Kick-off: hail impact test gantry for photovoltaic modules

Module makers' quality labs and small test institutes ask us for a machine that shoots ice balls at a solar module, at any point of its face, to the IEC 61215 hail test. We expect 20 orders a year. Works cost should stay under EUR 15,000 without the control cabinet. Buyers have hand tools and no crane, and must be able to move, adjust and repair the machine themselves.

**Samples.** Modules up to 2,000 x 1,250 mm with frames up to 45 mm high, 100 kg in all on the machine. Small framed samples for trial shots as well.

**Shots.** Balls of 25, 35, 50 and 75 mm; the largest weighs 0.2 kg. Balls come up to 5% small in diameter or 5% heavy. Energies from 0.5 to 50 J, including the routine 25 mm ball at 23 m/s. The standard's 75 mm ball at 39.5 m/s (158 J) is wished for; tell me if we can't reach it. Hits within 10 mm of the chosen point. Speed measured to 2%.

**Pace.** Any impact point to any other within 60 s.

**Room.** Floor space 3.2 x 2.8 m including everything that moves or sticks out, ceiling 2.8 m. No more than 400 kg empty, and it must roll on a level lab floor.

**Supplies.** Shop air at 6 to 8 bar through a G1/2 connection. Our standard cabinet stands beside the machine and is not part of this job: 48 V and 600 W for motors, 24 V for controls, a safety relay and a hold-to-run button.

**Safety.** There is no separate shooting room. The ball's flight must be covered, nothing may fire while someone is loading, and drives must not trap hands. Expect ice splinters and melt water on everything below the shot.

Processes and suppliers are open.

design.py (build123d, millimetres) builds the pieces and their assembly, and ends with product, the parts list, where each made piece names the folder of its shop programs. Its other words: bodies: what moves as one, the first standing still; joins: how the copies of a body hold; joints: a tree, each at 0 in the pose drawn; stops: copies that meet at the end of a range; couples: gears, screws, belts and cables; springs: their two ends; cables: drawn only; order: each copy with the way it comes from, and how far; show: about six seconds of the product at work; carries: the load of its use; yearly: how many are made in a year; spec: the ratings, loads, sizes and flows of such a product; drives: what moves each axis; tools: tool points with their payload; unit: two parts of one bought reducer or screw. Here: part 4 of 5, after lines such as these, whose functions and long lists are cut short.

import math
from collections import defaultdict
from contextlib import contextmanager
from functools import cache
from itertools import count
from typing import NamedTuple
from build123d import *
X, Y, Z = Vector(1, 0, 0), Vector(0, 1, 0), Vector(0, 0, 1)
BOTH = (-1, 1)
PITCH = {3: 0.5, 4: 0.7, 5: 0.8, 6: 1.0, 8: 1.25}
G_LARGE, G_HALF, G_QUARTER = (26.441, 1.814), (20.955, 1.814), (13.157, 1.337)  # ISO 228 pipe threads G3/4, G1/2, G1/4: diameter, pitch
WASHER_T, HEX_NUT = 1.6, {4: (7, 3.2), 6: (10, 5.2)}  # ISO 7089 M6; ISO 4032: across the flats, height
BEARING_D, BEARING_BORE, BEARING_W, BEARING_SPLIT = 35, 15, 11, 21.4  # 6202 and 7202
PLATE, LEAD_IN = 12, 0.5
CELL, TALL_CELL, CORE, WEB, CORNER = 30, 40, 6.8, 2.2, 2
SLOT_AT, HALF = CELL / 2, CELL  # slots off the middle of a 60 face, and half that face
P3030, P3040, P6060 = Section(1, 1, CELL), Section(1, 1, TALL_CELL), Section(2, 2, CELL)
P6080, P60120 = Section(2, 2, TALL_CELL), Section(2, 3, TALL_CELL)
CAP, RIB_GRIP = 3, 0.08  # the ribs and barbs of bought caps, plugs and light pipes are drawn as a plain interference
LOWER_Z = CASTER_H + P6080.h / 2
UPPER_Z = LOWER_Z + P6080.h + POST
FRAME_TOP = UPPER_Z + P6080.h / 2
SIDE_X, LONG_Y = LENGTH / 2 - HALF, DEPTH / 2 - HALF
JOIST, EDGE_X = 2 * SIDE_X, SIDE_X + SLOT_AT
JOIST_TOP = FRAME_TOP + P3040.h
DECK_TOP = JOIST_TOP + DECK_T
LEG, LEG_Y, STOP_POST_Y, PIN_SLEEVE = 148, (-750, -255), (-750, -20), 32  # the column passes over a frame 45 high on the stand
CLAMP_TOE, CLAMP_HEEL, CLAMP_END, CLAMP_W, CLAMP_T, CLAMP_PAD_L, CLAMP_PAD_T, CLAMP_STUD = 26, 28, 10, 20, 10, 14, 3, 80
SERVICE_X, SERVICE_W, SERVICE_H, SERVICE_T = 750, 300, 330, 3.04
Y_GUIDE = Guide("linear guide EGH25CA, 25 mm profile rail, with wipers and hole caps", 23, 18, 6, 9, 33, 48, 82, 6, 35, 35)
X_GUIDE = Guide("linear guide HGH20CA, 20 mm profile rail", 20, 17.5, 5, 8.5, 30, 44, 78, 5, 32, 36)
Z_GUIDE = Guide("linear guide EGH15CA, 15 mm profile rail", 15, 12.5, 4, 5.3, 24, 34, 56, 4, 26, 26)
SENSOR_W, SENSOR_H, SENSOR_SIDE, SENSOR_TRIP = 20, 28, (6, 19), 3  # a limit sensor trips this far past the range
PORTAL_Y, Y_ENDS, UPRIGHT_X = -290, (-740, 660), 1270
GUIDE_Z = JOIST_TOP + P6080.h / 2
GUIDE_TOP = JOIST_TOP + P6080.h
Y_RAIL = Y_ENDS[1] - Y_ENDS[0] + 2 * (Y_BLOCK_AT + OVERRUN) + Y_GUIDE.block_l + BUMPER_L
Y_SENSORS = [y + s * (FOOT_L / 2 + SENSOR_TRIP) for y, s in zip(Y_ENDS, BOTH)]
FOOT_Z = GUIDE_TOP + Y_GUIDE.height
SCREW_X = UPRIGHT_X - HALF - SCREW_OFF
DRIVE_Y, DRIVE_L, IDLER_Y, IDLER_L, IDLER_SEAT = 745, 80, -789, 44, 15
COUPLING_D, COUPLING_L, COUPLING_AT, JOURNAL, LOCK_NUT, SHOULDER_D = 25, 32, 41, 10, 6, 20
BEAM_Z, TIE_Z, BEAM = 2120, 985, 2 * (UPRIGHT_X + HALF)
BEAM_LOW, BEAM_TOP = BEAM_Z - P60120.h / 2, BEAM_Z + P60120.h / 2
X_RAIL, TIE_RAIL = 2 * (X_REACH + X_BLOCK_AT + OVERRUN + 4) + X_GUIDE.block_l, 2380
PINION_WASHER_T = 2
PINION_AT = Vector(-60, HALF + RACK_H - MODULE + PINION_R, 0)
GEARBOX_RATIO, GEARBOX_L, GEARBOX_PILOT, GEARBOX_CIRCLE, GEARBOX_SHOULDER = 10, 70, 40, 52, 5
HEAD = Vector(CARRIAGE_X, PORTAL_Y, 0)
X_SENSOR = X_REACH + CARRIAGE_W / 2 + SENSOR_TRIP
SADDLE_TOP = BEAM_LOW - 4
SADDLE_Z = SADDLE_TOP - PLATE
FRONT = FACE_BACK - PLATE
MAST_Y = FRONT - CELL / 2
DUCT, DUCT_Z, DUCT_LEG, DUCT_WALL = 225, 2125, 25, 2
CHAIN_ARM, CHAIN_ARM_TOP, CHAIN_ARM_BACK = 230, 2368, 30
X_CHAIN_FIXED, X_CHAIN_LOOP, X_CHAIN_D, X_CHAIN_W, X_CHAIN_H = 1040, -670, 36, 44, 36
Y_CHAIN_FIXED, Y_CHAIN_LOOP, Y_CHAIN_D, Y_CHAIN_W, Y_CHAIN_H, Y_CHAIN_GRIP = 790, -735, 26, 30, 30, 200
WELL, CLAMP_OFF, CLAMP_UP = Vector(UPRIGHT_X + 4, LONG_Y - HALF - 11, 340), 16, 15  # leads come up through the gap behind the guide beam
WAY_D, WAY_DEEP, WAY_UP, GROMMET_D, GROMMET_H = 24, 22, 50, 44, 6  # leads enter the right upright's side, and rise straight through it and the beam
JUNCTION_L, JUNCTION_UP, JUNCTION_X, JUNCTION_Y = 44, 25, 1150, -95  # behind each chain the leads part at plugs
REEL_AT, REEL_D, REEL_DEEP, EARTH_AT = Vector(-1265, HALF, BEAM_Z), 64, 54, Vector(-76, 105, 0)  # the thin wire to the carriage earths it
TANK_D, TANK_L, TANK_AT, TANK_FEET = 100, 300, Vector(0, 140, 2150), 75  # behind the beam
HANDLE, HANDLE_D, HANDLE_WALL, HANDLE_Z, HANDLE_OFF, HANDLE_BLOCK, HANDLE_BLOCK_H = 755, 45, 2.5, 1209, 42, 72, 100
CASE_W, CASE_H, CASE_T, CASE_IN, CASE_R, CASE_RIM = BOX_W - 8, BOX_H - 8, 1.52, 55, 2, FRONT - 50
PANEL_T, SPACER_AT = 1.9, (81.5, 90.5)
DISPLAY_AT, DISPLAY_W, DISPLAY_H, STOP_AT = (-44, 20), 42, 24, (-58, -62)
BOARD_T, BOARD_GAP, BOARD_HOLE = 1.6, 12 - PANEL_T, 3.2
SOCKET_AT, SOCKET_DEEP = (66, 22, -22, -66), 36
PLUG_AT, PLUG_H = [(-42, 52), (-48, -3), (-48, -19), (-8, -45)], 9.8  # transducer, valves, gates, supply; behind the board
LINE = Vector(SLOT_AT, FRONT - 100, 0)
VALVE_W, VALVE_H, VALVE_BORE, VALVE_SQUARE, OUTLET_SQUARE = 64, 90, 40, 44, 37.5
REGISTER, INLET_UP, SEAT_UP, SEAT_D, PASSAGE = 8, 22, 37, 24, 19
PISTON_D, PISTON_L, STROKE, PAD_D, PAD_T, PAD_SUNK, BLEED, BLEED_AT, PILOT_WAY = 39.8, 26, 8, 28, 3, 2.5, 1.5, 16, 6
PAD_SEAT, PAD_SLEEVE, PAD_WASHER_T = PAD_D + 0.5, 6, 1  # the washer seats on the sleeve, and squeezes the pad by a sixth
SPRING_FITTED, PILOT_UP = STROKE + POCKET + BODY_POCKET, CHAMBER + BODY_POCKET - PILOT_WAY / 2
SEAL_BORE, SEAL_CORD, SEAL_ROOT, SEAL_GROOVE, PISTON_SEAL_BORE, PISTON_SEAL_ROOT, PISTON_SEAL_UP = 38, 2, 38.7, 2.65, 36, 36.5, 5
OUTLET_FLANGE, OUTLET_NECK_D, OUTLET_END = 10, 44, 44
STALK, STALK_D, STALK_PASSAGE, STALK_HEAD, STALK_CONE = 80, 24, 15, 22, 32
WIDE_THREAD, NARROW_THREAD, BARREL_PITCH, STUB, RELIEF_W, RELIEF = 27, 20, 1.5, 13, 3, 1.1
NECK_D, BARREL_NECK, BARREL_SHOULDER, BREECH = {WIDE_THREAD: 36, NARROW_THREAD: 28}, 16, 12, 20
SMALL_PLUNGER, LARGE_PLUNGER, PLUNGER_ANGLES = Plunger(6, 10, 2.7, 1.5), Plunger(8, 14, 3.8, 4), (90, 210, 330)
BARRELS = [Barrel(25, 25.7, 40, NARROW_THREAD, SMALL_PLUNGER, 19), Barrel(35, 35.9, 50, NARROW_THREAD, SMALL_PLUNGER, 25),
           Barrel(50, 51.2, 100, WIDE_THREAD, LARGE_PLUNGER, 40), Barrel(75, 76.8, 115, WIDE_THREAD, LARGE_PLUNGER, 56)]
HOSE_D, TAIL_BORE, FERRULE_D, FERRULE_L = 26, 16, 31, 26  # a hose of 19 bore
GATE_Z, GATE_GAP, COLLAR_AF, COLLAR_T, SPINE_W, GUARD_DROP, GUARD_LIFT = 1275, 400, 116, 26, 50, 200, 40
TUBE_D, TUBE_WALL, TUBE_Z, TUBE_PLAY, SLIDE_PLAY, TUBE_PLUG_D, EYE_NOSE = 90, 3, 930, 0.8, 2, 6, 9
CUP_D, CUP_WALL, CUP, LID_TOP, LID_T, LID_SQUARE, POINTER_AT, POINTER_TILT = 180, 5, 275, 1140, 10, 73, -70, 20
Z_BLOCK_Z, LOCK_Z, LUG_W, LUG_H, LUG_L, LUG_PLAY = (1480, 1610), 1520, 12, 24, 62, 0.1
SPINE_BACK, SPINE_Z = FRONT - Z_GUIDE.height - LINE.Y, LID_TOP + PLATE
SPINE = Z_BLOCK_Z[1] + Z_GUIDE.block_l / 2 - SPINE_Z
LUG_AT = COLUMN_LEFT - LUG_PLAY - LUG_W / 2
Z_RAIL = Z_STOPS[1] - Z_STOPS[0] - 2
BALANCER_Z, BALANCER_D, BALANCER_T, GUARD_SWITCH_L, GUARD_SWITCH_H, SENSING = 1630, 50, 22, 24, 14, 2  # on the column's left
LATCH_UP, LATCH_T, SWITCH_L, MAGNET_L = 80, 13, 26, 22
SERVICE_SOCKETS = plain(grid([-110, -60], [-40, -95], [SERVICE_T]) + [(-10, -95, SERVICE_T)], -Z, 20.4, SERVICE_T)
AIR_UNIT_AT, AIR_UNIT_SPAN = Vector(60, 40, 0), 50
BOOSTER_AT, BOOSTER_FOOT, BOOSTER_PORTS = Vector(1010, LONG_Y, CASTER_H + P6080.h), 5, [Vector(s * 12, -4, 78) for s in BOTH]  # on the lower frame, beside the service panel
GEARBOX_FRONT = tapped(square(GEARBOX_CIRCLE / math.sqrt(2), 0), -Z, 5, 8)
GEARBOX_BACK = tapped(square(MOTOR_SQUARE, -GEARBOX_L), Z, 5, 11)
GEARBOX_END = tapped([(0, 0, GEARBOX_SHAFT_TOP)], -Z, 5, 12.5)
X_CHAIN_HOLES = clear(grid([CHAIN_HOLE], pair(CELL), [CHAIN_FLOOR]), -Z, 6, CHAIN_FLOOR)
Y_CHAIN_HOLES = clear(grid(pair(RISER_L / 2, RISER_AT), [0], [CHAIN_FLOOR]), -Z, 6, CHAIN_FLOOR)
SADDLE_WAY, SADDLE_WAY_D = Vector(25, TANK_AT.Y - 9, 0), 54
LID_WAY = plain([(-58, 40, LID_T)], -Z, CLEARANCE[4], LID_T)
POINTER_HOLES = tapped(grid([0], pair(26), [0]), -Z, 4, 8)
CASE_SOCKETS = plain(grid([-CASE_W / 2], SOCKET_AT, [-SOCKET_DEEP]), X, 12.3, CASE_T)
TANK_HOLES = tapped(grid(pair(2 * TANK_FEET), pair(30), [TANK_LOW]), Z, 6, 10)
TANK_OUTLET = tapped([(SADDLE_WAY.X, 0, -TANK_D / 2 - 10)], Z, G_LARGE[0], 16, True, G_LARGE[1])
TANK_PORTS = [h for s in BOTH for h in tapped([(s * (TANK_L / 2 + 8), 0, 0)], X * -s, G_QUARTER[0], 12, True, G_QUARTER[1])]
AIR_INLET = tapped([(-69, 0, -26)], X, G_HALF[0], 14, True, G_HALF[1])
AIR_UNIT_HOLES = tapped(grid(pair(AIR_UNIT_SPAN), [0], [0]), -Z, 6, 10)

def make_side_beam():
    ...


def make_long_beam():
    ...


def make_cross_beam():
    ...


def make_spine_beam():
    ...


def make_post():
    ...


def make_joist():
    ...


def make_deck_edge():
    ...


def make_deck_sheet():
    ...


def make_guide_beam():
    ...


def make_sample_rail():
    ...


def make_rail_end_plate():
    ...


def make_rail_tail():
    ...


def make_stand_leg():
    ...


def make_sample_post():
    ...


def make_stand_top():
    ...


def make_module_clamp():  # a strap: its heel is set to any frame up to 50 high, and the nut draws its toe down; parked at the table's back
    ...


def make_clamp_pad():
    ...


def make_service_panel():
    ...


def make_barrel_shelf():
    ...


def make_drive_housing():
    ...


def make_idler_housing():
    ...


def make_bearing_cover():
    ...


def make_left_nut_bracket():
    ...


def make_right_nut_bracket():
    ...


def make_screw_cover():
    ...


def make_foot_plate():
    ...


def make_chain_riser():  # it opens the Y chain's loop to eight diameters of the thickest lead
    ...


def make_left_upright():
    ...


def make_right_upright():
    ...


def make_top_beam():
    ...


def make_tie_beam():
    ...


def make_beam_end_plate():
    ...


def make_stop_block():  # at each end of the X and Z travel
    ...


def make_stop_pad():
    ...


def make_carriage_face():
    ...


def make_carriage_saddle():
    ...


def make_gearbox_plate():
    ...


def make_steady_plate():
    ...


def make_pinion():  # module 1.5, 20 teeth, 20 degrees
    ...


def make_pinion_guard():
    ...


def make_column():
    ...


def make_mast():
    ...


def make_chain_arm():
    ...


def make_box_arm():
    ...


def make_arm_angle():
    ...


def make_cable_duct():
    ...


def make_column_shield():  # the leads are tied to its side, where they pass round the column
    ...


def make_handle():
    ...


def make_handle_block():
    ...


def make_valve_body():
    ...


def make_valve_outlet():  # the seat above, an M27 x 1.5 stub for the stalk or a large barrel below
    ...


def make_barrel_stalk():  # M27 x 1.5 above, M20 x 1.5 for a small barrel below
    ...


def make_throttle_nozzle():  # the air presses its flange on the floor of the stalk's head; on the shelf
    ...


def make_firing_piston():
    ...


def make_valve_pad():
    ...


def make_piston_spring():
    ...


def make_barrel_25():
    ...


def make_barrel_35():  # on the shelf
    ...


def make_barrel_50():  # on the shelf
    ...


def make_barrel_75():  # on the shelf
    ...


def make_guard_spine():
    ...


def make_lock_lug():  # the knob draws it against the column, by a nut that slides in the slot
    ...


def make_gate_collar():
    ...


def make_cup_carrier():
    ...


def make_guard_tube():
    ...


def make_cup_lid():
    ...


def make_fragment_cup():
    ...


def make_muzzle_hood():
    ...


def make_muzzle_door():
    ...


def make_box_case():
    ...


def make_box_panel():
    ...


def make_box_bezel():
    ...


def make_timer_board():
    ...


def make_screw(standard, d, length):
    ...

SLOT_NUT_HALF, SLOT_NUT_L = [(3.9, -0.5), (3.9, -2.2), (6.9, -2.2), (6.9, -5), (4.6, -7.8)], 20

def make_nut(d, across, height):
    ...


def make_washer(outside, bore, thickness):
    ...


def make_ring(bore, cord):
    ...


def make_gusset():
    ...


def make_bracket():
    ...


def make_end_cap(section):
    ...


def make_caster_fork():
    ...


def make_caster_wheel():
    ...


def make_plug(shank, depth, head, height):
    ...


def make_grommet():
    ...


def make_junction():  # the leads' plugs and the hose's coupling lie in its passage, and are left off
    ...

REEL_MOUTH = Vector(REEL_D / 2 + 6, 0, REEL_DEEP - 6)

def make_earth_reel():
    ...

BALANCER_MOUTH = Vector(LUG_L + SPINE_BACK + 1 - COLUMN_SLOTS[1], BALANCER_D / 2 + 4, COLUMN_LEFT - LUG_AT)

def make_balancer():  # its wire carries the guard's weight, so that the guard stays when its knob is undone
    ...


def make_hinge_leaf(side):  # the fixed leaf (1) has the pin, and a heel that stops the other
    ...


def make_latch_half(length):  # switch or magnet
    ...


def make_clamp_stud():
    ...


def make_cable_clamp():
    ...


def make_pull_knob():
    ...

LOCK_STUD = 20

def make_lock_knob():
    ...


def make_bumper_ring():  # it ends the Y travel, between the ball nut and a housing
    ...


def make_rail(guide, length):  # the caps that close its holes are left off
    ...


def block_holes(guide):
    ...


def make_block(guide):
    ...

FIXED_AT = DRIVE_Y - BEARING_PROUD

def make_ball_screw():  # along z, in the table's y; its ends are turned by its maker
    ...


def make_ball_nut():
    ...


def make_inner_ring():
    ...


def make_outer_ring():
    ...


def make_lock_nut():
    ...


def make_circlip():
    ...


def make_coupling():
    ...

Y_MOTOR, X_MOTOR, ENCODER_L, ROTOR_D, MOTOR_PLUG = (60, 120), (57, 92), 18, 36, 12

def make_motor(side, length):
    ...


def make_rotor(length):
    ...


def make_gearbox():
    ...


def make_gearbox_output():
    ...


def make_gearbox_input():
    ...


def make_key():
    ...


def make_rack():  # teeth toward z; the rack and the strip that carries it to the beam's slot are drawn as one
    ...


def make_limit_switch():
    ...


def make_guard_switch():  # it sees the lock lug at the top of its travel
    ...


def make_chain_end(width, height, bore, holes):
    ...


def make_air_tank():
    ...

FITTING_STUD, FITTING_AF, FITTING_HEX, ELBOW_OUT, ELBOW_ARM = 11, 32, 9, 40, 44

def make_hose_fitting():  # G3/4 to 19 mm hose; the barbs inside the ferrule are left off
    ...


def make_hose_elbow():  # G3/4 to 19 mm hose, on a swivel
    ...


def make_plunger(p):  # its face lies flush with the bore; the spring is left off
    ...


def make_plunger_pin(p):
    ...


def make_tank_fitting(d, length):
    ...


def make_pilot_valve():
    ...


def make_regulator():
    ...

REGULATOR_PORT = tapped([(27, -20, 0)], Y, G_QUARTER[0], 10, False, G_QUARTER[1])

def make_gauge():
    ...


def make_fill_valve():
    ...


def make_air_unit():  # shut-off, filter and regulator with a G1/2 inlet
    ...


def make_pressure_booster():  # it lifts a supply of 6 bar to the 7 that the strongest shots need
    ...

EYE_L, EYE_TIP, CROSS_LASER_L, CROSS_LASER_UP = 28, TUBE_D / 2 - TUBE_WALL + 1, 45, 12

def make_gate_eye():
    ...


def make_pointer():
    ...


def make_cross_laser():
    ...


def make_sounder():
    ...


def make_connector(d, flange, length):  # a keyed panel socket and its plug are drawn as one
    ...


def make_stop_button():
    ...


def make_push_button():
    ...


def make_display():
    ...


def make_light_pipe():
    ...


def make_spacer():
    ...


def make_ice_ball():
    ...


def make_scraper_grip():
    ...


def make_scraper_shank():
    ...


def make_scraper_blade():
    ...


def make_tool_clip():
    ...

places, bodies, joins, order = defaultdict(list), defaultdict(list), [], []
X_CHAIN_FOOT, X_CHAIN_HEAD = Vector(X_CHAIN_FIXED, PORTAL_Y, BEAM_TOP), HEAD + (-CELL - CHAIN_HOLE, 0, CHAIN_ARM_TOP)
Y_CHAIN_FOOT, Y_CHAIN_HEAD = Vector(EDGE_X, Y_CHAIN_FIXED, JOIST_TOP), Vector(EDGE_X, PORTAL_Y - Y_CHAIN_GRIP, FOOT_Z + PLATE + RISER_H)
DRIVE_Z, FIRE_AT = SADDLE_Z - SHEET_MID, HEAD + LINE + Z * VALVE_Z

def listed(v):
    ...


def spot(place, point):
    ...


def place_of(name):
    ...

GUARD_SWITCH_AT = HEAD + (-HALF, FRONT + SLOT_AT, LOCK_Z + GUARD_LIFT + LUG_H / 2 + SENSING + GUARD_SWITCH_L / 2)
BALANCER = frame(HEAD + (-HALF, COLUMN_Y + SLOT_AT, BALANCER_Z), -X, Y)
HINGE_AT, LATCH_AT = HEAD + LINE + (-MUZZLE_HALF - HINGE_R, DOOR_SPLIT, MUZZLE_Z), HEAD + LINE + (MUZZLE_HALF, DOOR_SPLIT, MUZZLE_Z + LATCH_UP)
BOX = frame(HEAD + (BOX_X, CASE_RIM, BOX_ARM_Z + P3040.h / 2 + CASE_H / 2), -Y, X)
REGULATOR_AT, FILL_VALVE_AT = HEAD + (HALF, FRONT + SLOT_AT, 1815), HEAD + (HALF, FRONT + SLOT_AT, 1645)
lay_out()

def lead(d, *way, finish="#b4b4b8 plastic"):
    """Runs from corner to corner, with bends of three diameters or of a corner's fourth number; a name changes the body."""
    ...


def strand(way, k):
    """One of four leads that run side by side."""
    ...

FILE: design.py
def box_plug(k):
    return spot(BOX, CASE_SOCKETS[k].at) - X * 24


def into_box(k, aside_by):
    """From the run behind the column into one of the timer box's plugs."""
    plug = box_plug(k)
    return [BEHIND + (aside_by, 0, plug.Z + 14), (plug.X - 55, BEHIND.Y, plug.Z + 10), plug - X * 26, plug]


def from_panel(k, aside_by):
    socket = Vector(SERVICE_X + SERVICE_SOCKETS[k].at.X, LONG_Y - HALF - 16, (LOWER_Z + UPPER_Z) / 2 + SERVICE_SOCKETS[k].at.Y)
    return ["frame", socket, socket - Y * aside_by]


def y_motor_end(s):
    x, back = s * SCREW_X, DRIVE_Y + DRIVE_L + Y_MOTOR[1] + MOTOR_PLUG
    return [(x + s * 48, WELL.Y, GUIDE_Z), (x + s * 48, back + 28, GUIDE_Z), (x, back + 28, GUIDE_Z), (x, back, GUIDE_Z)]


def gate_lead(z, side):
    eye, plug = HEAD + LINE + (side * (EYE_TIP + EYE_L), 0, z), box_plug(2)
    if side < 0:
        return lead(3, "carriage", eye, eye - X * 12, (eye.X, BEHIND.Y, z), BEHIND + (-20, 0, z), *into_box(2, -20))
    return lead(3, "carriage", eye, eye + X * 14, eye + (14, 50, 0), (eye.X + 14, eye.Y + 50, plug.Z + math.copysign(25, z - plug.Z)), plug - X * 24, plug)


def on_guard(*way):
    """A laser's lead: over the carrier, up the spine, and in a hanging loop to the timer box."""
    plug = box_plug(2)
    return lead(3, "guard", *[HEAD + LINE + p for p in (*way, (31, 70, LID_TOP + 45), (31, 70, SPINE_Z + SPINE), (56, 62, SPINE_Z + SPINE))], "carriage",
                plug + (-52, -24, -55), plug + (-28, -16, -55), plug - X * 24, plug)


def in_box(d, *way):
    return lead(d, "carriage", *[spot(BOX, p) for p in way])


CHAIN_BLACK, RUBBER = "#1c2022 plastic", "black rubber"
Y_LOW, Y_HIGH, X_LOW, X_HIGH = JOIST_TOP + Y_CHAIN_H / 2, Y_CHAIN_HEAD.Z + Y_CHAIN_H / 2, BEAM_TOP + X_CHAIN_H / 2, CHAIN_ARM_TOP + X_CHAIN_H / 2
X_CHAIN_R, X_CHAIN_SAG, Y_CHAIN_R = 86, 2362, (Y_HIGH - Y_LOW) / 2
Y_CHAIN = ["frame", (EDGE_X, Y_CHAIN_FIXED, Y_LOW), "portal", *[(EDGE_X, Y_CHAIN_LOOP - Y_CHAIN_R, z, Y_CHAIN_R) for z in (Y_LOW, Y_HIGH)], (EDGE_X, Y_CHAIN_HEAD.Y, Y_HIGH)]
X_CHAIN = ["portal", (X_CHAIN_FIXED, PORTAL_Y, X_LOW), "carriage", (X_CHAIN_LOOP - X_CHAIN_R, PORTAL_Y, X_LOW, X_CHAIN_R), (X_CHAIN_LOOP - X_CHAIN_R, PORTAL_Y, X_LOW + 2 * X_CHAIN_R + 4, X_CHAIN_R),
           (-350, PORTAL_Y, X_CHAIN_SAG - 4, 3000), (0, PORTAL_Y, X_HIGH, 2000), (X_CHAIN_HEAD.X, PORTAL_Y, X_HIGH)]
WAY_Z, TOP_JUNCTION = FOOT_Z + PLATE + WAY_UP, Vector(JUNCTION_X, PORTAL_Y, BEAM_TOP + JUNCTION_UP)
UP_THE_PORTAL = [WELL - X * 100, WELL, (WELL.X, WELL.Y, Y_LOW), (EDGE_X, WELL.Y, Y_LOW), *Y_CHAIN, (EDGE_X, PORTAL_Y + JUNCTION_Y + 30, Y_HIGH), (EDGE_X, PORTAL_Y, WAY_Z),
                 (UPRIGHT_X, PORTAL_Y, WAY_Z), (UPRIGHT_X, PORTAL_Y, TOP_JUNCTION.Z), TOP_JUNCTION - X * 30, (X_CHAIN_FIXED + 25, PORTAL_Y, X_LOW)]
DUCT_AT = HEAD + (CELL - 1, MAST_Y, 0)
DROP, BEHIND = HEAD + (64, MAST_Y - 4, 0), HEAD + Y * 4
DOWN_THE_MAST = [*X_CHAIN, (DUCT_AT.X, PORTAL_Y, X_HIGH), DUCT_AT + Z * X_HIGH, DUCT_AT + Z * (DUCT_Z - 12), DROP + Z * (SADDLE_TOP + 10), DROP + Z * 1975]
ROUND_THE_COLUMN = [HEAD + (44, FRONT - 6, 1935), BEHIND + (44, 0, 1920), BEHIND + Z * 1890]
X_MOTOR_PLUG = HEAD + PINION_AT + Z * (DRIVE_Z - GEARBOX_L - X_MOTOR[1] - MOTOR_PLUG)
TANK = HEAD + TANK_AT
ELBOW = FIRE_AT + (VALVE_W / 2 + ELBOW_OUT, 0, INLET_UP)
INTO_JUNCTION = [TOP_JUNCTION + (70, -16, -10), TOP_JUNCTION + (36, -4, -4), *strand([TOP_JUNCTION], 3)]
LUG_EYE = HEAD + LINE + (LUG_AT, SPINE_BACK + LUG_L + 1, LOCK_Z + 4)
SLOT_X, Y_SENSOR_Z = UPRIGHT_X + SLOT_AT, GUIDE_TOP + SENSOR_H / 2
X_SENSORS = [Vector(s * X_SENSOR, PORTAL_Y - HALF - SENSOR_H / 2, BEAM_Z - SENSOR_SIDE[0]) for s in BOTH]
DECK_LEAD, INSIDE, HOSE_BEND = DECK_TOP + 2, -CASE_W / 2 + 9.6, 3 * HOSE_D

# Rails, from the control cabinet (380 V three-phase; left out) through the service panel's five keyed connectors, each with an earth core:
#   48 V 12.5 A switch-mode supply, through the safety relay's two contactors, to three closed-loop stepper drivers of 6 A
#   24 V 2.5 A switch-mode supply, through the same relay, to the timer board (1.1 A fuse); 5 V 0.5 A from the board's own converter
# Loads and inputs:
#   Y motors and their encoders: drivers 1 and 2, by the 8 mm hybrid cables (4 x 1 mm2 and 3 pairs); each homes by itself, then they run as one axis, and a fault of one stops both
#   X motor and its encoder: driver 3, by the 8 mm hybrid cable through both chains
#   three Y and two X limit and home sensors: the controller's own inputs, by the fifth connector
#   guard switch: the drivers' enable, by the 5 mm lead that it shares with the X sensors; the axes run only with the cup at its top stop
#   pressure transducer and warning sounder: timer board J5, by the box's top plug
#   pilot valve (0.21 A), fill valve (0.13 A) and door switch: timer board J3, by the second plug
#   light gates (three cores each) and both lasers (two cores each): timer board J4, by the third plug
#   timer board: J1, 24 V and RS-485, by the 7 mm control cable and the bottom plug
#   stop button: two break contacts, by four cores of that cable to the safety relay, which cuts both rails
# Both valves take their 24 V through the door switch's two contacts in series: with the door open nothing fires, and the fill valve vents the tank.
# The pilot valve also needs the arm key held, which works a transistor of its own. No program takes part in either.
# The drivers' current is limited to the peak forces given under drives, and the axes move only while the cabinet's run button is held.
# No mains comes onto the machine. The cabinet has a second stop button, for when the head is out of reach.
# Leads that share a plug are one moulded splitter cordset, and those in the chains part at the two junctions; each is drawn as one lead
# Air at 6 to 8 bar: service unit, booster, 8 mm hose through both chains, regulator, fill valve, tank, 26 x 19 hose, firing valve, barrel.
cables = [
    lead(X_CHAIN_D, *X_CHAIN, finish=CHAIN_BLACK),
    lead(Y_CHAIN_D, *Y_CHAIN, finish=CHAIN_BLACK),
    # motors
    lead(8, *from_panel(0, 50), (560, 874, 340), (560, WELL.Y, FRAME_TOP + CLAMP_UP), (-SCREW_X - 48, WELL.Y, FRAME_TOP + CLAMP_UP), *y_motor_end(-1), finish=RUBBER),
    lead(8, *from_panel(1, 110), (SCREW_X + 48, 814, 205), (SCREW_X + 48, 900, 400), (SCREW_X + 48, WELL.Y, 470), *y_motor_end(1), finish=RUBBER),
    lead(8, *from_panel(2, 50), (1100, 874, 336), *strand(UP_THE_PORTAL + DOWN_THE_MAST + ROUND_THE_COLUMN, 2), BEHIND + (-4, 4, X_MOTOR_PLUG.Z - 40), X_MOTOR_PLUG - Z * 40, X_MOTOR_PLUG),
    # control cable
    lead(7, *from_panel(3, 80), (1000, 844, 260), *strand(UP_THE_PORTAL + DOWN_THE_MAST + ROUND_THE_COLUMN, 1), *into_box(3, 4)),
    # air
    lead(8, "frame", (SERVICE_X + AIR_UNIT_AT.X + 73, LONG_Y - 4, 340), *[BOOSTER_AT + BOOSTER_PORTS[0] + Z * up for up in (92, 0)]),
    lead(8, "frame", *[BOOSTER_AT + BOOSTER_PORTS[1] + Z * up for up in (0, 92)], *strand(UP_THE_PORTAL + DOWN_THE_MAST, 0), (DROP.X + 4, DROP.Y + 4, 1925),
         REGULATOR_AT + (27, 0, 65), REGULATOR_AT + (27, 0, 38)),
    lead(8, "carriage", REGULATOR_AT + (27, 32, 0), REGULATOR_AT + (27, 60, 0), FILL_VALVE_AT + (24, 60, 14), FILL_VALVE_AT + (24, 24, 14)),
    lead(8, "carriage", FILL_VALVE_AT + (24, 24, -14), FILL_VALVE_AT + (24, 76, -14), FILL_VALVE_AT + (10, 76, 230), TANK + (4, -32, -190),
         TANK + (12, -27, -130), TANK + (12, -27, -68), TANK + (70, -48, -66), TANK + (110, -60, -62), TANK + (110, -60, 94), TANK + (110, 0, 94), TANK + (110, 0, 68)),
    lead(HOSE_D, "carriage", TANK + TANK_OUTLET[0].at - Z * (FITTING_HEX + 2), (TANK.X + SADDLE_WAY.X, TANK.Y, ELBOW.Z, HOSE_BEND), (ELBOW.X, PORTAL_Y, ELBOW.Z, HOSE_BEND),
         ELBOW + Y * (ELBOW_ARM - FERRULE_L + 2), finish=RUBBER),
    # Y limit and home sensors; the front one's spare length lies on the deck
    lead(4, "frame", (SLOT_X + 12, Y_SENSORS[0] - SENSOR_W / 2, Y_SENSOR_Z), (SLOT_X + 12, -991, Y_SENSOR_Z - 9), (1228, -984, Y_SENSOR_Z - 9), (1228, -970, DECK_LEAD), (1130, -968, DECK_LEAD),
         (1130, -450, DECK_LEAD, 40), (1010, -400, DECK_LEAD, 30), (1100, -315, DECK_LEAD, 60), (1130, -200, DECK_LEAD, 60), (1130, 968, DECK_LEAD), (1244, 968, DECK_LEAD + 3),
         (1244, WELL.Y, DECK_LEAD + 8), (1244, WELL.Y, 460), (1230, 860, 272), *from_panel(4, 44)[:0:-1], finish=RUBBER),
    lead(4, "frame", (SLOT_X + 12, Y_SENSORS[1] + SENSOR_W / 2, Y_SENSOR_Z), (SLOT_X + 12, WELL.Y, Y_SENSOR_Z), (SLOT_X + 1, WELL.Y + 2, 610), (SLOT_X + 1, WELL.Y, 300),
         (1230, 860, 250), *from_panel(4, 36)[:0:-1], finish=RUBBER),
    lead(4, "frame", (-SLOT_X - 12, Y_SENSORS[1] + SENSOR_W / 2, Y_SENSOR_Z), (-SLOT_X - 12, WELL.Y, Y_SENSOR_Z), (-SLOT_X, WELL.Y + 6, FRAME_TOP + CLAMP_UP), (-1200, WELL.Y + 12, FRAME_TOP + CLAMP_UP),
         (520, WELL.Y + 12, FRAME_TOP + CLAMP_UP), (575, WELL.Y - 6, FRAME_TOP + CLAMP_UP), (575, 890, 320), *from_panel(4, 28)[:0:-1], finish=RUBBER),
    # guard switch and X sensors, which join in the upper junction; the left one's lead lies in the beam's top front slot
    lead(5, *from_panel(4, 20), (1080, 900, 240), *strand(UP_THE_PORTAL[:-2] + [TOP_JUNCTION], 3)),
    lead(5, "portal", *strand([TOP_JUNCTION, *UP_THE_PORTAL[-2:], *DOWN_THE_MAST, *ROUND_THE_COLUMN], 3), BEHIND + (-12, 4, 1840), BEHIND + (-76, -44, 1700),
         *[GUARD_SWITCH_AT + p for p in ((-46, 4, 64), (-7, -3, 44), (-7, -3, GUARD_SWITCH_L / 2))]),
    lead(4, "portal", X_SENSORS[1], X_SENSORS[1] + Z * 80, *INTO_JUNCTION),
    lead(4, "portal", X_SENSORS[0], X_SENSORS[0] + Z * 46, *[(x, PORTAL_Y - HALF + y, BEAM_Z + TALL_CELL) for x, y in ((-1240, 5), (1215, 5), (1250, -12))], (1250, PORTAL_Y - HALF - 12, BEAM_TOP + 10), *INTO_JUNCTION),
    # the carriage's earth wire and the guard's balance wire, each paid out by its reel
    lead(4, "portal", spot(place_of("Earth reel-1"), REEL_MOUTH), "carriage", HEAD + EARTH_AT + (-6, 0, SADDLE_Z - PIN_SLEEVE + 2), finish=RUBBER),
    lead(1.5, "carriage", spot(BALANCER, BALANCER_MOUTH), "guard", LUG_EYE, finish="stainless steel"),
    # valves, door switch, transducer and sounder
    lead(4, "carriage", FIRE_AT + (0, -69, PILOT_UP - 13), FIRE_AT + (0, -69, -4), FIRE_AT + (42, -40, -6), FIRE_AT + (42, 60, -6), *[p + (12, 10, 0) for p in ROUND_THE_COLUMN], *into_box(1, 12)),
    lead(4, "carriage", FILL_VALVE_AT + (32, 0, 60), FILL_VALVE_AT + (32, 0, 80), FILL_VALVE_AT + (10, 52, 80), BEHIND + (18, -6, FILL_VALVE_AT.Z + 60), *into_box(1, 18)),
    lead(4, "carriage", LATCH_AT + (LATCH_T / 2, SWITCH_L, 0), LATCH_AT + (LATCH_T / 2, SWITCH_L + 14, 0), LATCH_AT + (16, 66, -30), box_plug(1) - X * 30, box_plug(1)),
    lead(4, "carriage", TANK + X * (TANK_L / 2 + 50), TANK + X * (TANK_L / 2 + 68), TANK + (TANK_L / 2 + 68, -34, -70), TANK + (62, -36, -78), TANK + (36, -29, -78), TANK + (36, -29, -124),
         TANK + (14, -84, -160), BEHIND + (22, 12, 1860), *into_box(0, 22)),
    lead(3, "carriage", HEAD + (-67, -162, X_HIGH + 12), HEAD + (-67, -110, X_HIGH + 12), DUCT_AT + (10, -23, X_HIGH + 12), DUCT_AT + (10, -10.5, X_HIGH - 30), DUCT_AT + (10, -10.5, DUCT_Z - 10),
         DROP + (0, -12, SADDLE_TOP + 10), DROP + (0, -12, 1975), *[p + (0, 8, 12) for p in ROUND_THE_COLUMN], *into_box(0, 0)),
    # light gates and lasers
    *[gate_lead(z, side) for z in (GATE_Z, GATE_Z + GATE_GAP) for side in BOTH],
    on_guard((LID_WAY[0].at.X, 19, LID_TOP - 30), *[(*tuple(LID_WAY[0].at)[:2], LID_TOP + up) for up in (-30, 25)], (-20, 54, LID_TOP + 25), (31, 56, LID_TOP + 25)),
    on_guard(*[(0, POINTER_AT, LID_TOP + up) for up in (CROSS_LASER_UP, 25)], (55, -45, LID_TOP + 25), (58, 35, LID_TOP + 25)),
    # inside the timer box
    *[in_box(3, (INSIDE, y, -SOCKET_DEEP), (INSIDE + 8, y - 4 * (k == 3), -SOCKET_DEEP - 4), (*plug, -SOCKET_DEEP - 4), (*plug, -BOARD_GAP - BOARD_T - PLUG_H))
      for k, (y, plug) in enumerate(zip(SOCKET_AT, PLUG_AT))],
    in_box(2.5, (INSIDE, SOCKET_AT[3] + 3, -SOCKET_DEEP), (*STOP_AT, -SOCKET_DEEP), (*STOP_AT, PANEL_T - 30)),
]

# ---------------------------------------------------------------- what each piece is
PROFILE, ALLOY, SHEET = "aluminium 6063-T6", "aluminium 6061-T6", "aluminium 5052-H32"
SILVER, DECK_GREY, BLACK, BLUE, BEIGE, DARK = "#d2d0d2 anodised", "#aeb4b6 anodised", "#25292b anodised", "#2f62d0 anodised", "#cfc8b0 paint", "#25292b paint"


def made(material, finish, *names, **words):
    return {n: {"folder": n.lower().replace(" ", "_"), "material": material, "finish": finish, **words} for n in names}


def bought(name, material, finish, grams=None, threads=(), **words):
    return {"bought": name, "material": material, "finish": finish, **({"grams": grams} if grams else {}), **({"threads": list(threads)} if threads else {}), **words}


def thread(male, d, pitch, start, end):
    return {"male": male, "d": d, "pitch": pitch, "from": listed(start), "to": listed(end)}


def threads_of(*tables):
    return [thread(False, h.tap, h.pitch, h.at, h.at + h.along * h.tap_depth) for table in tables for h in table if h.tap]


def stud(d, pitch, length):
    return [thread(True, d, pitch, (0, 0, 0), (0, 0, -length))]


def stub_thread(d, shoulder):
    return thread(True, d, BARREL_PITCH, (0, 0, shoulder - RELIEF_W), (0, 0, shoulder - STUB))


def neck_thread(d, depth):
    return thread(False, d, BARREL_PITCH, (0, 0, 0), (0, 0, -depth))


STEEL, PLASTIC, GREY = "steel", "black plastic", "#c8c8cc plastic"
Y_MOTOR_NAME, X_MOTOR_NAME = "closed-loop stepper motor NEMA 24, 4 N m, 48 V 5 A, with encoder", "closed-loop stepper motor NEMA 23, 2 N m, 48 V 4 A, with encoder"
BALL_SCREW_NAME, GEARBOX_NAME, CASTER_NAME = "ball screw SFU2510, 25 x 10, with wipers", "planetary gearbox PLE060, 10:1, with clamp hub", "swivel caster 65 with brake, 150 kg"
SCRAPER_NAME, THRUST_NAME = "ice scraper", "angular contact ball bearing 7202-2RS, 15 x 35 x 11"
PLUNGER_NAME = "spring plunger M{0} x {1} with acetal pin, stroke {3}, 5 to 9 N, with locking patch"
SCREW_STANDARDS = {"Screw": "ISO4762", "Button screw": "ISO7380", "Countersunk screw": "ISO10642", "Set screw": "ISO4026"}

pieces = {
    **made(PROFILE, SILVER, "Side beam", "Long beam", "Cross beam", "Spine beam", "Post", "Joist", "Deck edge", "Guide beam", "Sample rail", "Stand leg", "Sample post",
           "Left upright", "Right upright", "Top beam", "Tie beam", "Column", "Mast", "Chain arm", "Box arm", "Arm angle", "Cable duct", "Handle"),
    **made(SHEET, DECK_GREY, "Deck sheet", "Screw cover", "Rail tail"),
    **made(ALLOY, DECK_GREY, "Drive housing", "Idler housing", "Left nut bracket", "Right nut bracket"),
    **made(SHEET, SILVER, "Service panel", "Barrel shelf"),
    **made(SHEET, BLACK, "Column shield"),
    **made(SHEET, BEIGE, "Box panel"),
    **made("steel DC01", "#9c9a88 paint", "Box case"),
    **made("mild steel S235", "blackened steel", "Bearing cover"),
    **made(ALLOY, BLUE, "Rail end plate"),
    **made(ALLOY, SILVER, "Stand top", "Steady plate", "Handle block", "Guard spine", "Lock lug", "Gate collar", "Cup carrier", "Stop block", "Module clamp"),
    **made(ALLOY, BLACK, "Foot plate", "Beam end plate", "Carriage face", "Carriage saddle", "Gearbox plate", "Chain riser", "Valve body", "Throttle nozzle"),
    **made(ALLOY, BLACK, "Valve outlet", threads=[stub_thread(WIDE_THREAD, -OUTLET_END)]),
    **made(ALLOY, DECK_GREY, "Barrel stalk", threads=[neck_thread(WIDE_THREAD, BARREL_NECK), stub_thread(NARROW_THREAD, -STALK)]),
    **{n: piece for b in BARRELS for n, piece in made(ALLOY, BLACK, f"Barrel {b.ball}", threads=[neck_thread(b.thread, BREECH)]).items()},
    **made("steel C45", "blackened steel", "Pinion"),
    **made("acetal (POM)", "white plastic", "Firing piston"),
    **made("acetal (POM)", PLASTIC, "Box bezel"),
    **made("PETG", PLASTIC, "Pinion guard"),
    **made("rubber NBR", RUBBER, "Valve pad", "Stop pad", "Clamp pad"),
    **made("stainless steel 304", "stainless steel", "Piston spring"),
    **made("PC", "clear", "Guard tube", "Cup lid", "Fragment cup", "Muzzle hood", "Muzzle door"),
    **made("FR4", "green plastic", "Timer board"),
    **{n: {"bought": standard + n.split(",")[0].removeprefix(kind), "finish": "zinc steel"} for kind, standard in SCREW_STANDARDS.items() for n in places if n.startswith(kind + " M")},
    **{n: {"bought": "ISO4035 " + n.split()[-1]} for n in places if n.startswith("Nut M")},
    **{f"Slot nut M{d}": bought(f"roll-in nut with sprung ball for slot 8, M{d}", STEEL, "zinc steel", threads=[thread(False, d, PITCH[d], Z * SLOT_NUT_HALF[0][1], Z * SLOT_NUT_HALF[-1][1])]) for d in (4, 5, 6, 8)},
    **{n: bought(n.lower() + " for slot 8 profile, with a barbed, ribbed pin", "PA6", GREY if n.endswith(("60x60", "30x30")) else PLASTIC) for n in places if n.startswith("End cap")},

    "Deck edge cap": bought("end cap 30x40 for slot 8 profile, grey, with a barbed, ribbed pin", "PA6", GREY),
    **{f"Hex nut M{d}": {"bought": f"ISO4032 M{d}", "finish": "zinc steel"} for d in HEX_NUT},
    "Washer M6": {"bought": "ISO7089 M6", "finish": "zinc steel"},
    "Clamp stud": bought("stud with hexagon socket DIN 913 M6 x 80", "stainless steel 304", "stainless steel", threads=stud(6, 1, CLAMP_STUD)),
    **{f"Plunger M{p.d}": bought(PLUNGER_NAME.format(*p), "stainless steel 303", "stainless steel", threads=stud(p.d, PITCH[p.d], p.length)) for p in (SMALL_PLUNGER, LARGE_PLUNGER)},
    **{f"Plunger pin M{p.d}": bought(PLUNGER_NAME.format(*p), "acetal (POM)", "white plastic") for p in (SMALL_PLUNGER, LARGE_PLUNGER)},
    **{n: {"bought": f"ORING {bore}x{SEAL_CORD}"} for n, bore in (("Outlet seal", SEAL_BORE), ("Piston seal", PISTON_SEAL_BORE))},
    "Pad washer": bought("wide washer 12 x 4.3 x 1", "stainless steel 304", "stainless steel"),
    "Pad sleeve": bought("spacer sleeve 6 x 4.2 x 2.5", "stainless steel 304", "stainless steel"),
    **{n: bought("spacer sleeve 12 x 6.4 x 32", ALLOY, "aluminium") for n in ("Pin sleeve", "Hood sleeve")},
    "Earth stud": bought("terminal sleeve 12 x 6.4 x 32", "brass", "brass"),
    "Earth reel": bought("spring earthing reel with 3 m of 2.5 mm2 wire", "PA6", GREY, 220),
    "Spring balancer": bought("spring balancer, 20 to 30 N, set to 27 N, 400 stroke", "PA6", GREY, 130),
    **{n: bought("hinge 40 x 44 with a stop at 110 degrees", "PA6-GF30", GREY) for n in ("Door hinge", "Door hinge leaf")},
    "Door switch": bought("coded magnetic safety switch with 20 N latch, two contacts of 24 V 0.5 A", "PBT-GF30", GREY, 25),
    "Door magnet": bought("coded magnet of the safety switch", "PBT-GF30", GREY, 20),
    "Guard switch": bought("inductive safety sensor, 24 V, two outputs, 4 mm range on aluminium (factor 1)", "PBT-GF30", GREY, 20),
    "Plug junction": bought("junction for three keyed plugs and an 8 mm air coupling", "PA6", GREY, 90),
    "Standoff": {"bought": "STANDOFF M3x12"},
    "Gusset": bought("die-cast gusset 70 x 70 x 58 for slot 8 profile", "aluminium A380", "#c2bab8 paint"),
    "Bracket": bought("die-cast corner bracket 40 x 40 x 28 for slot 8 profile", "aluminium A380", "#c2bab8 paint"),
    "Caster": bought(CASTER_NAME, STEEL, "#6c6a68 paint", 300),
    "Caster wheel": bought(CASTER_NAME, "PA6", PLASTIC, 110),
    "Blanking plug": bought("blanking plug for a 6 mm hole", "rubber EPDM", RUBBER),
    "Handle plug": bought("ribbed tube plug for 45 x 2.5", "LDPE", GREY),
    "Grommet": bought("flanged grommet for a 24 mm hole", "rubber EPDM", RUBBER),
    "Cable clamp": bought("cable clamp, cord grip for 8 mm", "PA6", PLASTIC),
    "Pull knob": bought("T-knob 34 with M6 stud", "PA6-GF30", PLASTIC, 12, stud(6, 1, 9)),
    "Lock knob": bought("star knob 32 with M8 x 20 clamp screw", STEEL, PLASTIC, 25, [thread(True, 8, 1.25, (0, 0, 0), (0, 0, LOCK_STUD))]),
    "Bumper ring": bought("ball screw bumper ring 38 x 20 x 15, 90 Shore A", "polyurethane rubber", RUBBER),
    **{n: bought(guide.name, STEEL, STEEL) for n, guide in (("Y rail", Y_GUIDE), ("X rail", X_GUIDE), ("Tie rail", X_GUIDE), ("Z rail", Z_GUIDE))},
    **{n: bought(guide.name, STEEL, STEEL, grams, threads_of(block_holes(guide))) for n, guide, grams in (("Y block", Y_GUIDE, 410), ("X block", X_GUIDE, 300), ("Z block", Z_GUIDE, 150))},
    "Ball screw": bought(BALL_SCREW_NAME, STEEL, STEEL, 5400, [thread(True, BEARING_BORE, 1, Z * (FIXED_AT + 2 * BEARING_W - 1), Z * (FIXED_AT + 2 * BEARING_W + LOCK_NUT + 2))]),
    "Ball nut": bought(BALL_SCREW_NAME, STEEL, STEEL, 560),
    "Thrust bearing inner ring": bought(THRUST_NAME, STEEL, STEEL, 15),
    "Thrust bearing outer ring": bought(THRUST_NAME, STEEL, STEEL, 31),
    "Floating bearing inner ring": {"bought": "BEARING 6202"},
    "Floating bearing outer ring": {"bought": "BEARING 6202"},
    "Bearing lock nut": bought("self-locking shaft nut M15 x 1", STEEL, "blackened steel", 12, [thread(False, BEARING_BORE, 1, (0, 0, 0), (0, 0, LOCK_NUT))]),
    "Circlip": bought("circlip DIN 471 15 x 1", "spring steel", "blackened steel", flexible=True),
    "Coupling": bought("clamp coupling 25 x 32, bores 10 and 8, 8 N m", "aluminium 7075-T6", "aluminium", 38),
    "Y motor": bought(Y_MOTOR_NAME, STEEL, "#aeb4b6 paint", 1400),
    "Y motor rotor": bought(Y_MOTOR_NAME, STEEL, STEEL, 500),
    "X motor": bought(X_MOTOR_NAME, STEEL, DARK, 900),
    "X motor rotor": bought(X_MOTOR_NAME, STEEL, STEEL, 320),
    "X gearbox": bought(GEARBOX_NAME, STEEL, DARK, 650, threads_of(GEARBOX_FRONT, GEARBOX_BACK)),
    "X gearbox output": bought(GEARBOX_NAME, STEEL, STEEL, 250, threads_of(GEARBOX_END)),
    "X gearbox input": bought(GEARBOX_NAME, STEEL, STEEL, 60),
    "Key": bought("parallel key DIN 6885 5 x 5 x 25", STEEL, STEEL),
    "Pinion washer": bought("shaft end washer 20 x 5.3 x 2", STEEL, "zinc steel"),
    "Rack": bought("hardened gear rack, module 1.5, with mounting flange", STEEL, "blackened steel"),
    "Limit switch": bought("inductive proximity limit and home sensor, 24 V, 8 mm range on aluminium (factor 1)", "PBT-GF30", GREY, 30),
    "X chain end": bought("end bracket of the energy chain 36 with snap-on lids, R 88", "PA6", CHAIN_BLACK),
    "Y chain end": bought("end bracket of the energy chain 26 with snap-on lids, R 68", "PA6", CHAIN_BLACK),
    "Air tank": bought("air tank 2 litres, 10 bar, certified", ALLOY, "aluminium", 800, threads_of(TANK_HOLES, TANK_OUTLET, TANK_PORTS)),
    "Hose fitting": bought("crimped hose tail G3/4 for 19 mm hose, with seal", "brass", "#303234 plastic", 110, stud(*G_LARGE, FITTING_STUD)),
    "Hose elbow": bought("crimped swivel elbow G3/4 for 19 mm hose, with seal", "brass", "#303234 plastic", 210, stud(*G_LARGE, FITTING_STUD)),
    "Relief valve": bought("safety relief valve G1/4, set to 9 bar", "brass", "brass", 50, stud(*G_QUARTER, 9)),
    "Pressure transducer": bought("pressure transducer G1/4, 0 to 10 bar, 24 V", "stainless steel 304", "stainless steel", 70, stud(*G_QUARTER, 9)),
    "Pilot valve": bought("solenoid pilot valve 2/2, G1/4, 6 mm orifice, 0.3 to 10 bar, 24 V 5 W, with silencer", "brass", PLASTIC, 130, stud(*G_QUARTER, 8)),
    "Pressure regulator": bought("precision pressure regulator, 0.05 to 8 bar", "aluminium A380", "#4a4846 paint", 260, threads_of(REGULATOR_PORT)),
    "Pressure gauge": bought("pressure gauge 36, G1/4", "brass", "#b8b0a6 paint", 45, stud(*G_QUARTER, 9)),
    "Fill valve": bought("solenoid fill and dump valve 3/2, direct-acting, 24 V 3 W", "aluminium A380", "#464c4a paint", 220),
    "Air service unit": bought("air service unit G1/2: lockable shut-off, filter, regulator", "aluminium A380", "grey paint", 900, threads_of(AIR_UNIT_HOLES, AIR_INLET)),
    "Pressure booster": bought("air-driven pressure booster 2:1, set to 8 bar, 100 l/min, with silencer and hand vent", "aluminium A380", "#4a4846 paint", 900),
    "Gate emitter": bought("light gate emitter M12, 24 V", "brass", "chrome", 15, [thread(True, 12, 1, (0, 0, 4), (0, 0, EYE_L))]),
    "Gate receiver": bought("light gate receiver M12, 24 V, NPN, 20 us", "brass", "chrome", 15, [thread(True, 12, 1, (0, 0, 4), (0, 0, EYE_L))]),
    "Aiming laser": bought("line laser, class 2, 24 V, 90 degree fan, with adjustable head", ALLOY, "#5672ac paint", 160, threads_of(POINTER_HOLES)),
    "Cross laser": bought("line laser M12 x 1, class 2, 24 V, 90 degree fan", "brass", "chrome", 25, stud(12, 1, CROSS_LASER_L)),
    "Warning sounder": bought("warning sounder with horn, 24 V 25 mA, sounds before a move or shot", "ABS", "#77797c plastic", 90),
    "Panel connector M20": bought("keyed panel connector with plug, M20, 12 poles, 8 A", "zinc", "zinc steel", 70, stud(20, 1.5, 16)),
    "Panel connector M12": bought("keyed panel connector with plug, M12, 8 poles, 2 A", "brass", "chrome", 20, stud(12, 1, 9)),
    "Emergency stop button": bought("emergency stop button 16 mm, two break contacts, 3 A", "PC", "#a01820 plastic", 18, stud(16, 1, 12)),
    "Push button": bought("tactile push button 12 x 12 with cap", "PA6", PLASTIC, 2),
    "Display": bought("LED display module, four digits, I2C, 5 V", "PC", "#4a0c14 plastic", 12),
    "Red lamp": bought("press-fit light pipe 5 mm, red", "PC", "#d0706a plastic"),
    "Green lamp": bought("press-fit light pipe 5 mm, green", "PC", "#b4c48c plastic"),
    "Spacer": bought("round spacer M4 x 55, tapped through", "brass", "brass", threads=[thread(False, 4, 0.7, (0, 0, 0), (0, 0, CASE_IN))]),
    "Ice ball": bought("ice ball 25 mm", "ice", "white plastic", 7.5, prop=True),
    "Scraper grip": bought(SCRAPER_NAME, "PP", "#e0602c plastic", 120),
    "Scraper shank": bought(SCRAPER_NAME, STEEL, "blackened steel", 200),
    "Scraper blade": bought(SCRAPER_NAME, "phenolic laminate", "#6a4634 plastic", 30),
    "Tool clip": bought("spring tool clip for 12 mm", "spring steel", "zinc steel", flexible=True),
}


def copies(piece, shape):
    return [shape.moved(place) for place in places[piece]]


def joint(name, kind, on, moves, at, axis, **words):
    return {"name": name, "type": kind, "on": on, "moves": moves, "at": listed(at), "axis": listed(axis), **words}


if __name__ == "__main__":
    assembly = Compound(children=[
        *copies("Side beam", make_side_beam()),  # Side beam
        *copies("Long beam", make_long_beam()),  # Long beam
        *copies("Cross beam", make_cross_beam()),  # Cross beam
        *copies("Spine beam", make_spine_beam()),  # Spine beam
        *copies("Post", make_post()),  # Post
        *copies("Gusset", make_gusset()),  # Gusset
        *copies("End cap 60x80", make_end_cap(P6080)),  # End cap 60x80
        *copies("Caster", make_caster_fork()),  # Caster
        *copies("Caster wheel", make_caster_wheel()),  # Caster wheel
        *copies("Service panel", make_service_panel()),  # Service panel
        *copies("Panel connector M20", make_connector(20, 28, 44)),  # Panel connector M20
        *copies("Air service unit", make_air_unit()),  # Air service unit
        *copies("Barrel shelf", make_barrel_shelf()),  # Barrel shelf
        *copies("Pressure booster", make_pressure_booster()),  # Pressure booster
        *copies("Module clamp", make_module_clamp()),  # Module clamp
        *copies("Clamp pad", make_clamp_pad()),  # Clamp pad
        *copies("Clamp stud", make_clamp_stud()),  # Clamp stud
        *copies("Barrel 35", make_barrel_35()),  # Barrel 35
        *copies("Plunger M6", make_plunger(SMALL_PLUNGER)),  # Plunger M6
        *copies("Plunger pin M6", make_plunger_pin(SMALL_PLUNGER)),  # Plunger pin M6
        *copies("Barrel 50", make_barrel_50()),  # Barrel 50
        *copies("Plunger M8", make_plunger(LARGE_PLUNGER)),  # Plunger M8
        *copies("Plunger pin M8", make_plunger_pin(LARGE_PLUNGER)),  # Plunger pin M8
        *copies("Barrel 75", make_barrel_75()),  # Barrel 75
        *copies("Throttle nozzle", make_throttle_nozzle()),  # Throttle nozzle
        *copies("Cable clamp", make_cable_clamp()),  # Cable clamp
        *copies("Joist", make_joist()),  # Joist
        *copies("Deck edge", make_deck_edge()),  # Deck edge
        *copies("Deck edge cap", make_end_cap(P3040)),  # Deck edge cap
        *copies("Guide beam", make_guide_beam()),  # Guide beam
        *copies("Deck sheet", make_deck_sheet()),  # Deck sheet
        *copies("Y rail", make_rail(Y_GUIDE, Y_RAIL)),  # Y rail
        *copies("Y block", make_block(Y_GUIDE)),  # Y block
        *copies("Ball nut", make_ball_nut()),  # Ball nut
        *copies("Ball screw", make_ball_screw()),  # Ball screw
        *copies("Left nut bracket", make_left_nut_bracket()),  # Left nut bracket
        *copies("Right nut bracket", make_right_nut_bracket()),  # Right nut bracket
        *copies("Screw cover", make_screw_cover()),  # Screw cover
        *copies("Bumper ring", make_bumper_ring()),  # Bumper ring
        *copies("Bearing cover", make_bearing_cover()),  # Bearing cover
        *copies("Thrust bearing inner ring", make_inner_ring()),  # Thrust bearing inner ring
        *copies("Thrust bearing outer ring", make_outer_ring()),  # Thrust bearing outer ring
        *copies("Floating bearing inner ring", make_inner_ring()),  # Floating bearing inner ring
        *copies("Floating bearing outer ring", make_outer_ring()),  # Floating bearing outer ring
        *copies("Bearing lock nut", make_lock_nut()),  # Bearing lock nut
        *copies("Circlip", make_circlip()),  # Circlip
        *copies("Idler housing", make_idler_housing()),  # Idler housing
        *copies("Drive housing", make_drive_housing()),  # Drive housing
        *copies("Coupling", make_coupling()),  # Coupling
        *copies("Y motor", make_motor(*Y_MOTOR)),  # Y motor
        *copies("Y motor rotor", make_rotor(Y_MOTOR[1])),  # Y motor rotor
        *copies("Limit switch", make_limit_switch()),  # Limit switch
        *copies("Sample rail", make_sample_rail()),  # Sample rail
        *copies("Bracket", make_bracket()),  # Bracket
        *copies("Rail end plate", make_rail_end_plate()),  # Rail end plate
        *copies("Pull knob", make_pull_knob()),  # Pull knob
        *copies("Rail tail", make_rail_tail()),  # Rail tail
        *copies("Sample post", make_sample_post()),  # Sample post
        *copies("End cap 60x60", make_end_cap(P6060)),  # End cap 60x60
        *copies("Stand leg", make_stand_leg()),  # Stand leg
        *copies("Pin sleeve", make_washer(12, 6.4, PIN_SLEEVE)),  # Pin sleeve
        *copies("Foot plate", make_foot_plate()),  # Foot plate
        *copies("Left upright", make_left_upright()),  # Left upright
        *copies("Right upright", make_right_upright()),  # Right upright
        *copies("Grommet", make_grommet()),  # Grommet
        *copies("Chain riser", make_chain_riser()),  # Chain riser
        *copies("Plug junction", make_junction()),  # Plug junction
        *copies("Y chain end", make_chain_end(Y_CHAIN_W, Y_CHAIN_H, Y_CHAIN_D, Y_CHAIN_HOLES)),  # Y chain end
        *copies("Tie beam", make_tie_beam()),  # Tie beam
        *copies("Top beam", make_top_beam()),  # Top beam
        *copies("Beam end plate", make_beam_end_plate()),  # Beam end plate
        *copies("X rail", make_rail(X_GUIDE, X_RAIL)),  # X rail
        *copies("X block", make_block(X_GUIDE)),  # X block
        *copies("Tie rail", make_rail(X_GUIDE, TIE_RAIL)),  # Tie rail
        *copies("Stop block", make_stop_block()),  # Stop block
        *copies("Stop pad", make_stop_pad()),  # Stop pad
        *copies("Rack", make_rack()),  # Rack
        *copies("Earth reel", make_earth_reel()),  # Earth reel
        *copies("Tool clip", make_tool_clip()),  # Tool clip
        *copies("Scraper shank", make_scraper_shank()),  # Scraper shank
        *copies("Scraper grip", make_scraper_grip()),  # Scraper grip
        *copies("Scraper blade", make_scraper_blade()),  # Scraper blade
        *copies("Steady plate", make_steady_plate()),  # Steady plate
        *copies("Carriage face", make_carriage_face()),  # Carriage face
        *copies("Mast", make_mast()),  # Mast
        *copies("Carriage saddle", make_carriage_saddle()),  # Carriage saddle
        *copies("Column", make_column()),  # Column
        *copies("Gearbox plate", make_gearbox_plate()),  # Gearbox plate
        *copies("Earth stud", make_washer(12, 6.4, PIN_SLEEVE)),  # Earth stud
        *copies("X gearbox", make_gearbox()),  # X gearbox
        *copies("X gearbox output", make_gearbox_output()),  # X gearbox output
        *copies("X gearbox input", make_gearbox_input()),  # X gearbox input
        *copies("Key", make_key()),  # Key
        *copies("Pinion", make_pinion()),  # Pinion
        *copies("Pinion washer", make_washer(20, 5.3, PINION_WASHER_T)),  # Pinion washer
        *copies("Pinion guard", make_pinion_guard()),  # Pinion guard
        *copies("X motor", make_motor(*X_MOTOR)),  # X motor
        *copies("X motor rotor", make_rotor(X_MOTOR[1])),  # X motor rotor
        *copies("Air tank", make_air_tank()),  # Air tank
        *copies("Hose fitting", make_hose_fitting()),  # Hose fitting
        *copies("Relief valve", make_tank_fitting(16, 26)),  # Relief valve
        *copies("Pressure transducer", make_tank_fitting(20, 34)),  # Pressure transducer
        *copies("End cap 30x30", make_end_cap(P3030)),  # End cap 30x30
        *copies("Column shield", make_column_shield()),  # Column shield
        *copies("Cable duct", make_cable_duct()),  # Cable duct
        *copies("Chain arm", make_chain_arm()),  # Chain arm
        *copies("Warning sounder", make_sounder()),  # Warning sounder
        *copies("Z rail", make_rail(Z_GUIDE, Z_RAIL)),  # Z rail
        *copies("Z block", make_block(Z_GUIDE)),  # Z block
        *copies("Guard spine", make_guard_spine()),  # Guard spine
        *copies("Lock lug", make_lock_lug()),  # Lock lug
        *copies("Lock knob", make_lock_knob()),  # Lock knob
        *copies("Guard switch", make_guard_switch()),  # Guard switch
        *copies("Spring balancer", make_balancer()),  # Spring balancer
        *copies("Guard tube", make_guard_tube()),  # Guard tube
        *copies("Gate collar", make_gate_collar()),  # Gate collar
        *copies("Gate emitter", make_gate_eye()),  # Gate emitter
        *copies("Gate receiver", make_gate_eye()),  # Gate receiver
        *copies("Blanking plug", make_plug(TUBE_PLUG_D + RIB_GRIP, TUBE_WALL, 11, 5)),  # Blanking plug
        *copies("Cup carrier", make_cup_carrier()),  # Cup carrier
        *copies("Cup lid", make_cup_lid()),  # Cup lid
        *copies("Aiming laser", make_pointer()),  # Aiming laser
        *copies("Cross laser", make_cross_laser()),  # Cross laser
        *copies("Fragment cup", make_fragment_cup()),  # Fragment cup
        *copies("Valve body", make_valve_body()),  # Valve body
        *copies("Piston spring", make_piston_spring()),  # Piston spring
        *copies("Firing piston", make_firing_piston()),  # Firing piston
        *copies("Piston seal", make_ring(PISTON_SEAL_BORE, SEAL_CORD)),  # Piston seal
        *copies("Valve pad", make_valve_pad()),  # Valve pad
        *copies("Pad sleeve", make_washer(PAD_SLEEVE, 4.2, PAD_SUNK)),  # Pad sleeve
        *copies("Pad washer", make_washer(12, 4.3, PAD_WASHER_T)),  # Pad washer
        *copies("Valve outlet", make_valve_outlet()),  # Valve outlet
        *copies("Outlet seal", make_ring(SEAL_BORE, SEAL_CORD)),  # Outlet seal
        *copies("Hose elbow", make_hose_elbow()),  # Hose elbow
        *copies("Pilot valve", make_pilot_valve()),  # Pilot valve
        *copies("Hood sleeve", make_washer(12, 6.4, PIN_SLEEVE)),  # Hood sleeve
        *copies("Muzzle hood", make_muzzle_hood()),  # Muzzle hood
        *copies("Door switch", make_latch_half(SWITCH_L)),  # Door switch
        *copies("Barrel stalk", make_barrel_stalk()),  # Barrel stalk
        *copies("Barrel 25", make_barrel_25()),  # Barrel 25
        *copies("Ice ball", make_ice_ball()),  # Ice ball
        *copies("Muzzle door", make_muzzle_door()),  # Muzzle door
        *copies("Door hinge", make_hinge_leaf(1)),  # Door hinge
        *copies("Door hinge leaf", make_hinge_leaf(-1)),  # Door hinge leaf
        *copies("Door magnet", make_latch_half(MAGNET_L)),  # Door magnet
        *copies("Pressure regulator", make_regulator()),  # Pressure regulator
        *copies("Pressure gauge", make_gauge()),  # Pressure gauge
        *copies("Fill valve", make_fill_valve()),  # Fill valve
        *copies("Box arm", make_box_arm()),  # Box arm
        *copies("Arm angle", make_arm_angle()),  # Arm angle
        *copies("End cap 30x40", make_end_cap(P3040)),  # End cap 30x40
        *copies("Box case", make_box_case()),  # Box case
        *copies("Panel connector M12", make_connector(12, 16, 24)),  # Panel connector M12
        *copies("Spacer", make_spacer()),  # Spacer
        *copies("Box panel", make_box_panel()),  # Box panel
        *copies("Standoff", make_washer(4.2, 3, BOARD_GAP + PANEL_T)),  # Standoff
        *copies("Red lamp", make_light_pipe()),  # Red lamp
        *copies("Green lamp", make_light_pipe()),  # Green lamp
        *copies("Emergency stop button", make_stop_button()),  # Emergency stop button
        *copies("Timer board", make_timer_board()),  # Timer board
        *copies("Push button", make_push_button()),  # Push button
        *copies("Display", make_display()),  # Display
        *copies("Box bezel", make_box_bezel()),  # Box bezel
        *copies("Handle block", make_handle_block()),  # Handle block
        *copies("Handle", make_handle()),  # Handle
        *copies("Handle plug", make_plug(HANDLE_D - 2 * HANDLE_WALL + RIB_GRIP, 10, HANDLE_D, CAP)),  # Handle plug
        *copies("X chain end", make_chain_end(X_CHAIN_W, X_CHAIN_H, X_CHAIN_D, X_CHAIN_HOLES)),  # X chain end
        *copies("Stand top", make_stand_top()),  # Stand top
        *copies("Button screw M4x10", make_screw("ISO7380", 4, 10)),  # Button screw M4x10
        *copies("Button screw M4x12, thread lock", make_screw("ISO7380", 4, 12)),  # Button screw M4x12, thread lock
        *copies("Button screw M4x16", make_screw("ISO7380", 4, 16)),  # Button screw M4x16
        *copies("Button screw M4x8", make_screw("ISO7380", 4, 8)),  # Button screw M4x8
        *copies("Button screw M6x10, thread lock", make_screw("ISO7380", 6, 10)),  # Button screw M6x10, thread lock
        *copies("Button screw M6x12", make_screw("ISO7380", 6, 12)),  # Button screw M6x12
        *copies("Button screw M6x25", make_screw("ISO7380", 6, 25)),  # Button screw M6x25
        *copies("Button screw M6x8, thread lock", make_screw("ISO7380", 6, 8)),  # Button screw M6x8, thread lock
        *copies("Button screw M8x25", make_screw("ISO7380", 8, 25)),  # Button screw M8x25
        *copies("Countersunk screw M5x12, thread lock", make_screw("ISO10642", 5, 12)),  # Countersunk screw M5x12, thread lock
        *copies("Countersunk screw M6x35", make_screw("ISO10642", 6, 35)),  # Countersunk screw M6x35
        *copies("Countersunk screw M8x30", make_screw("ISO10642", 8, 30)),  # Countersunk screw M8x30
        *copies("Hex nut M4", make_nut(4, *HEX_NUT[4])),  # Hex nut M4
        *copies("Hex nut M6", make_nut(6, *HEX_NUT[6])),  # Hex nut M6
        *copies("Nut M12x1", make_nut(12, 18, 6)),  # Nut M12x1
        *copies("Nut M16x1", make_nut(16, 24, 8)),  # Nut M16x1
        *copies("Nut M20x1.5", make_nut(20, 30, 10)),  # Nut M20x1.5
        *copies("Screw M3x8", make_screw("ISO4762", 3, 8)),  # Screw M3x8
        *copies("Screw M4x12, thread lock", make_screw("ISO4762", 4, 12)),  # Screw M4x12, thread lock
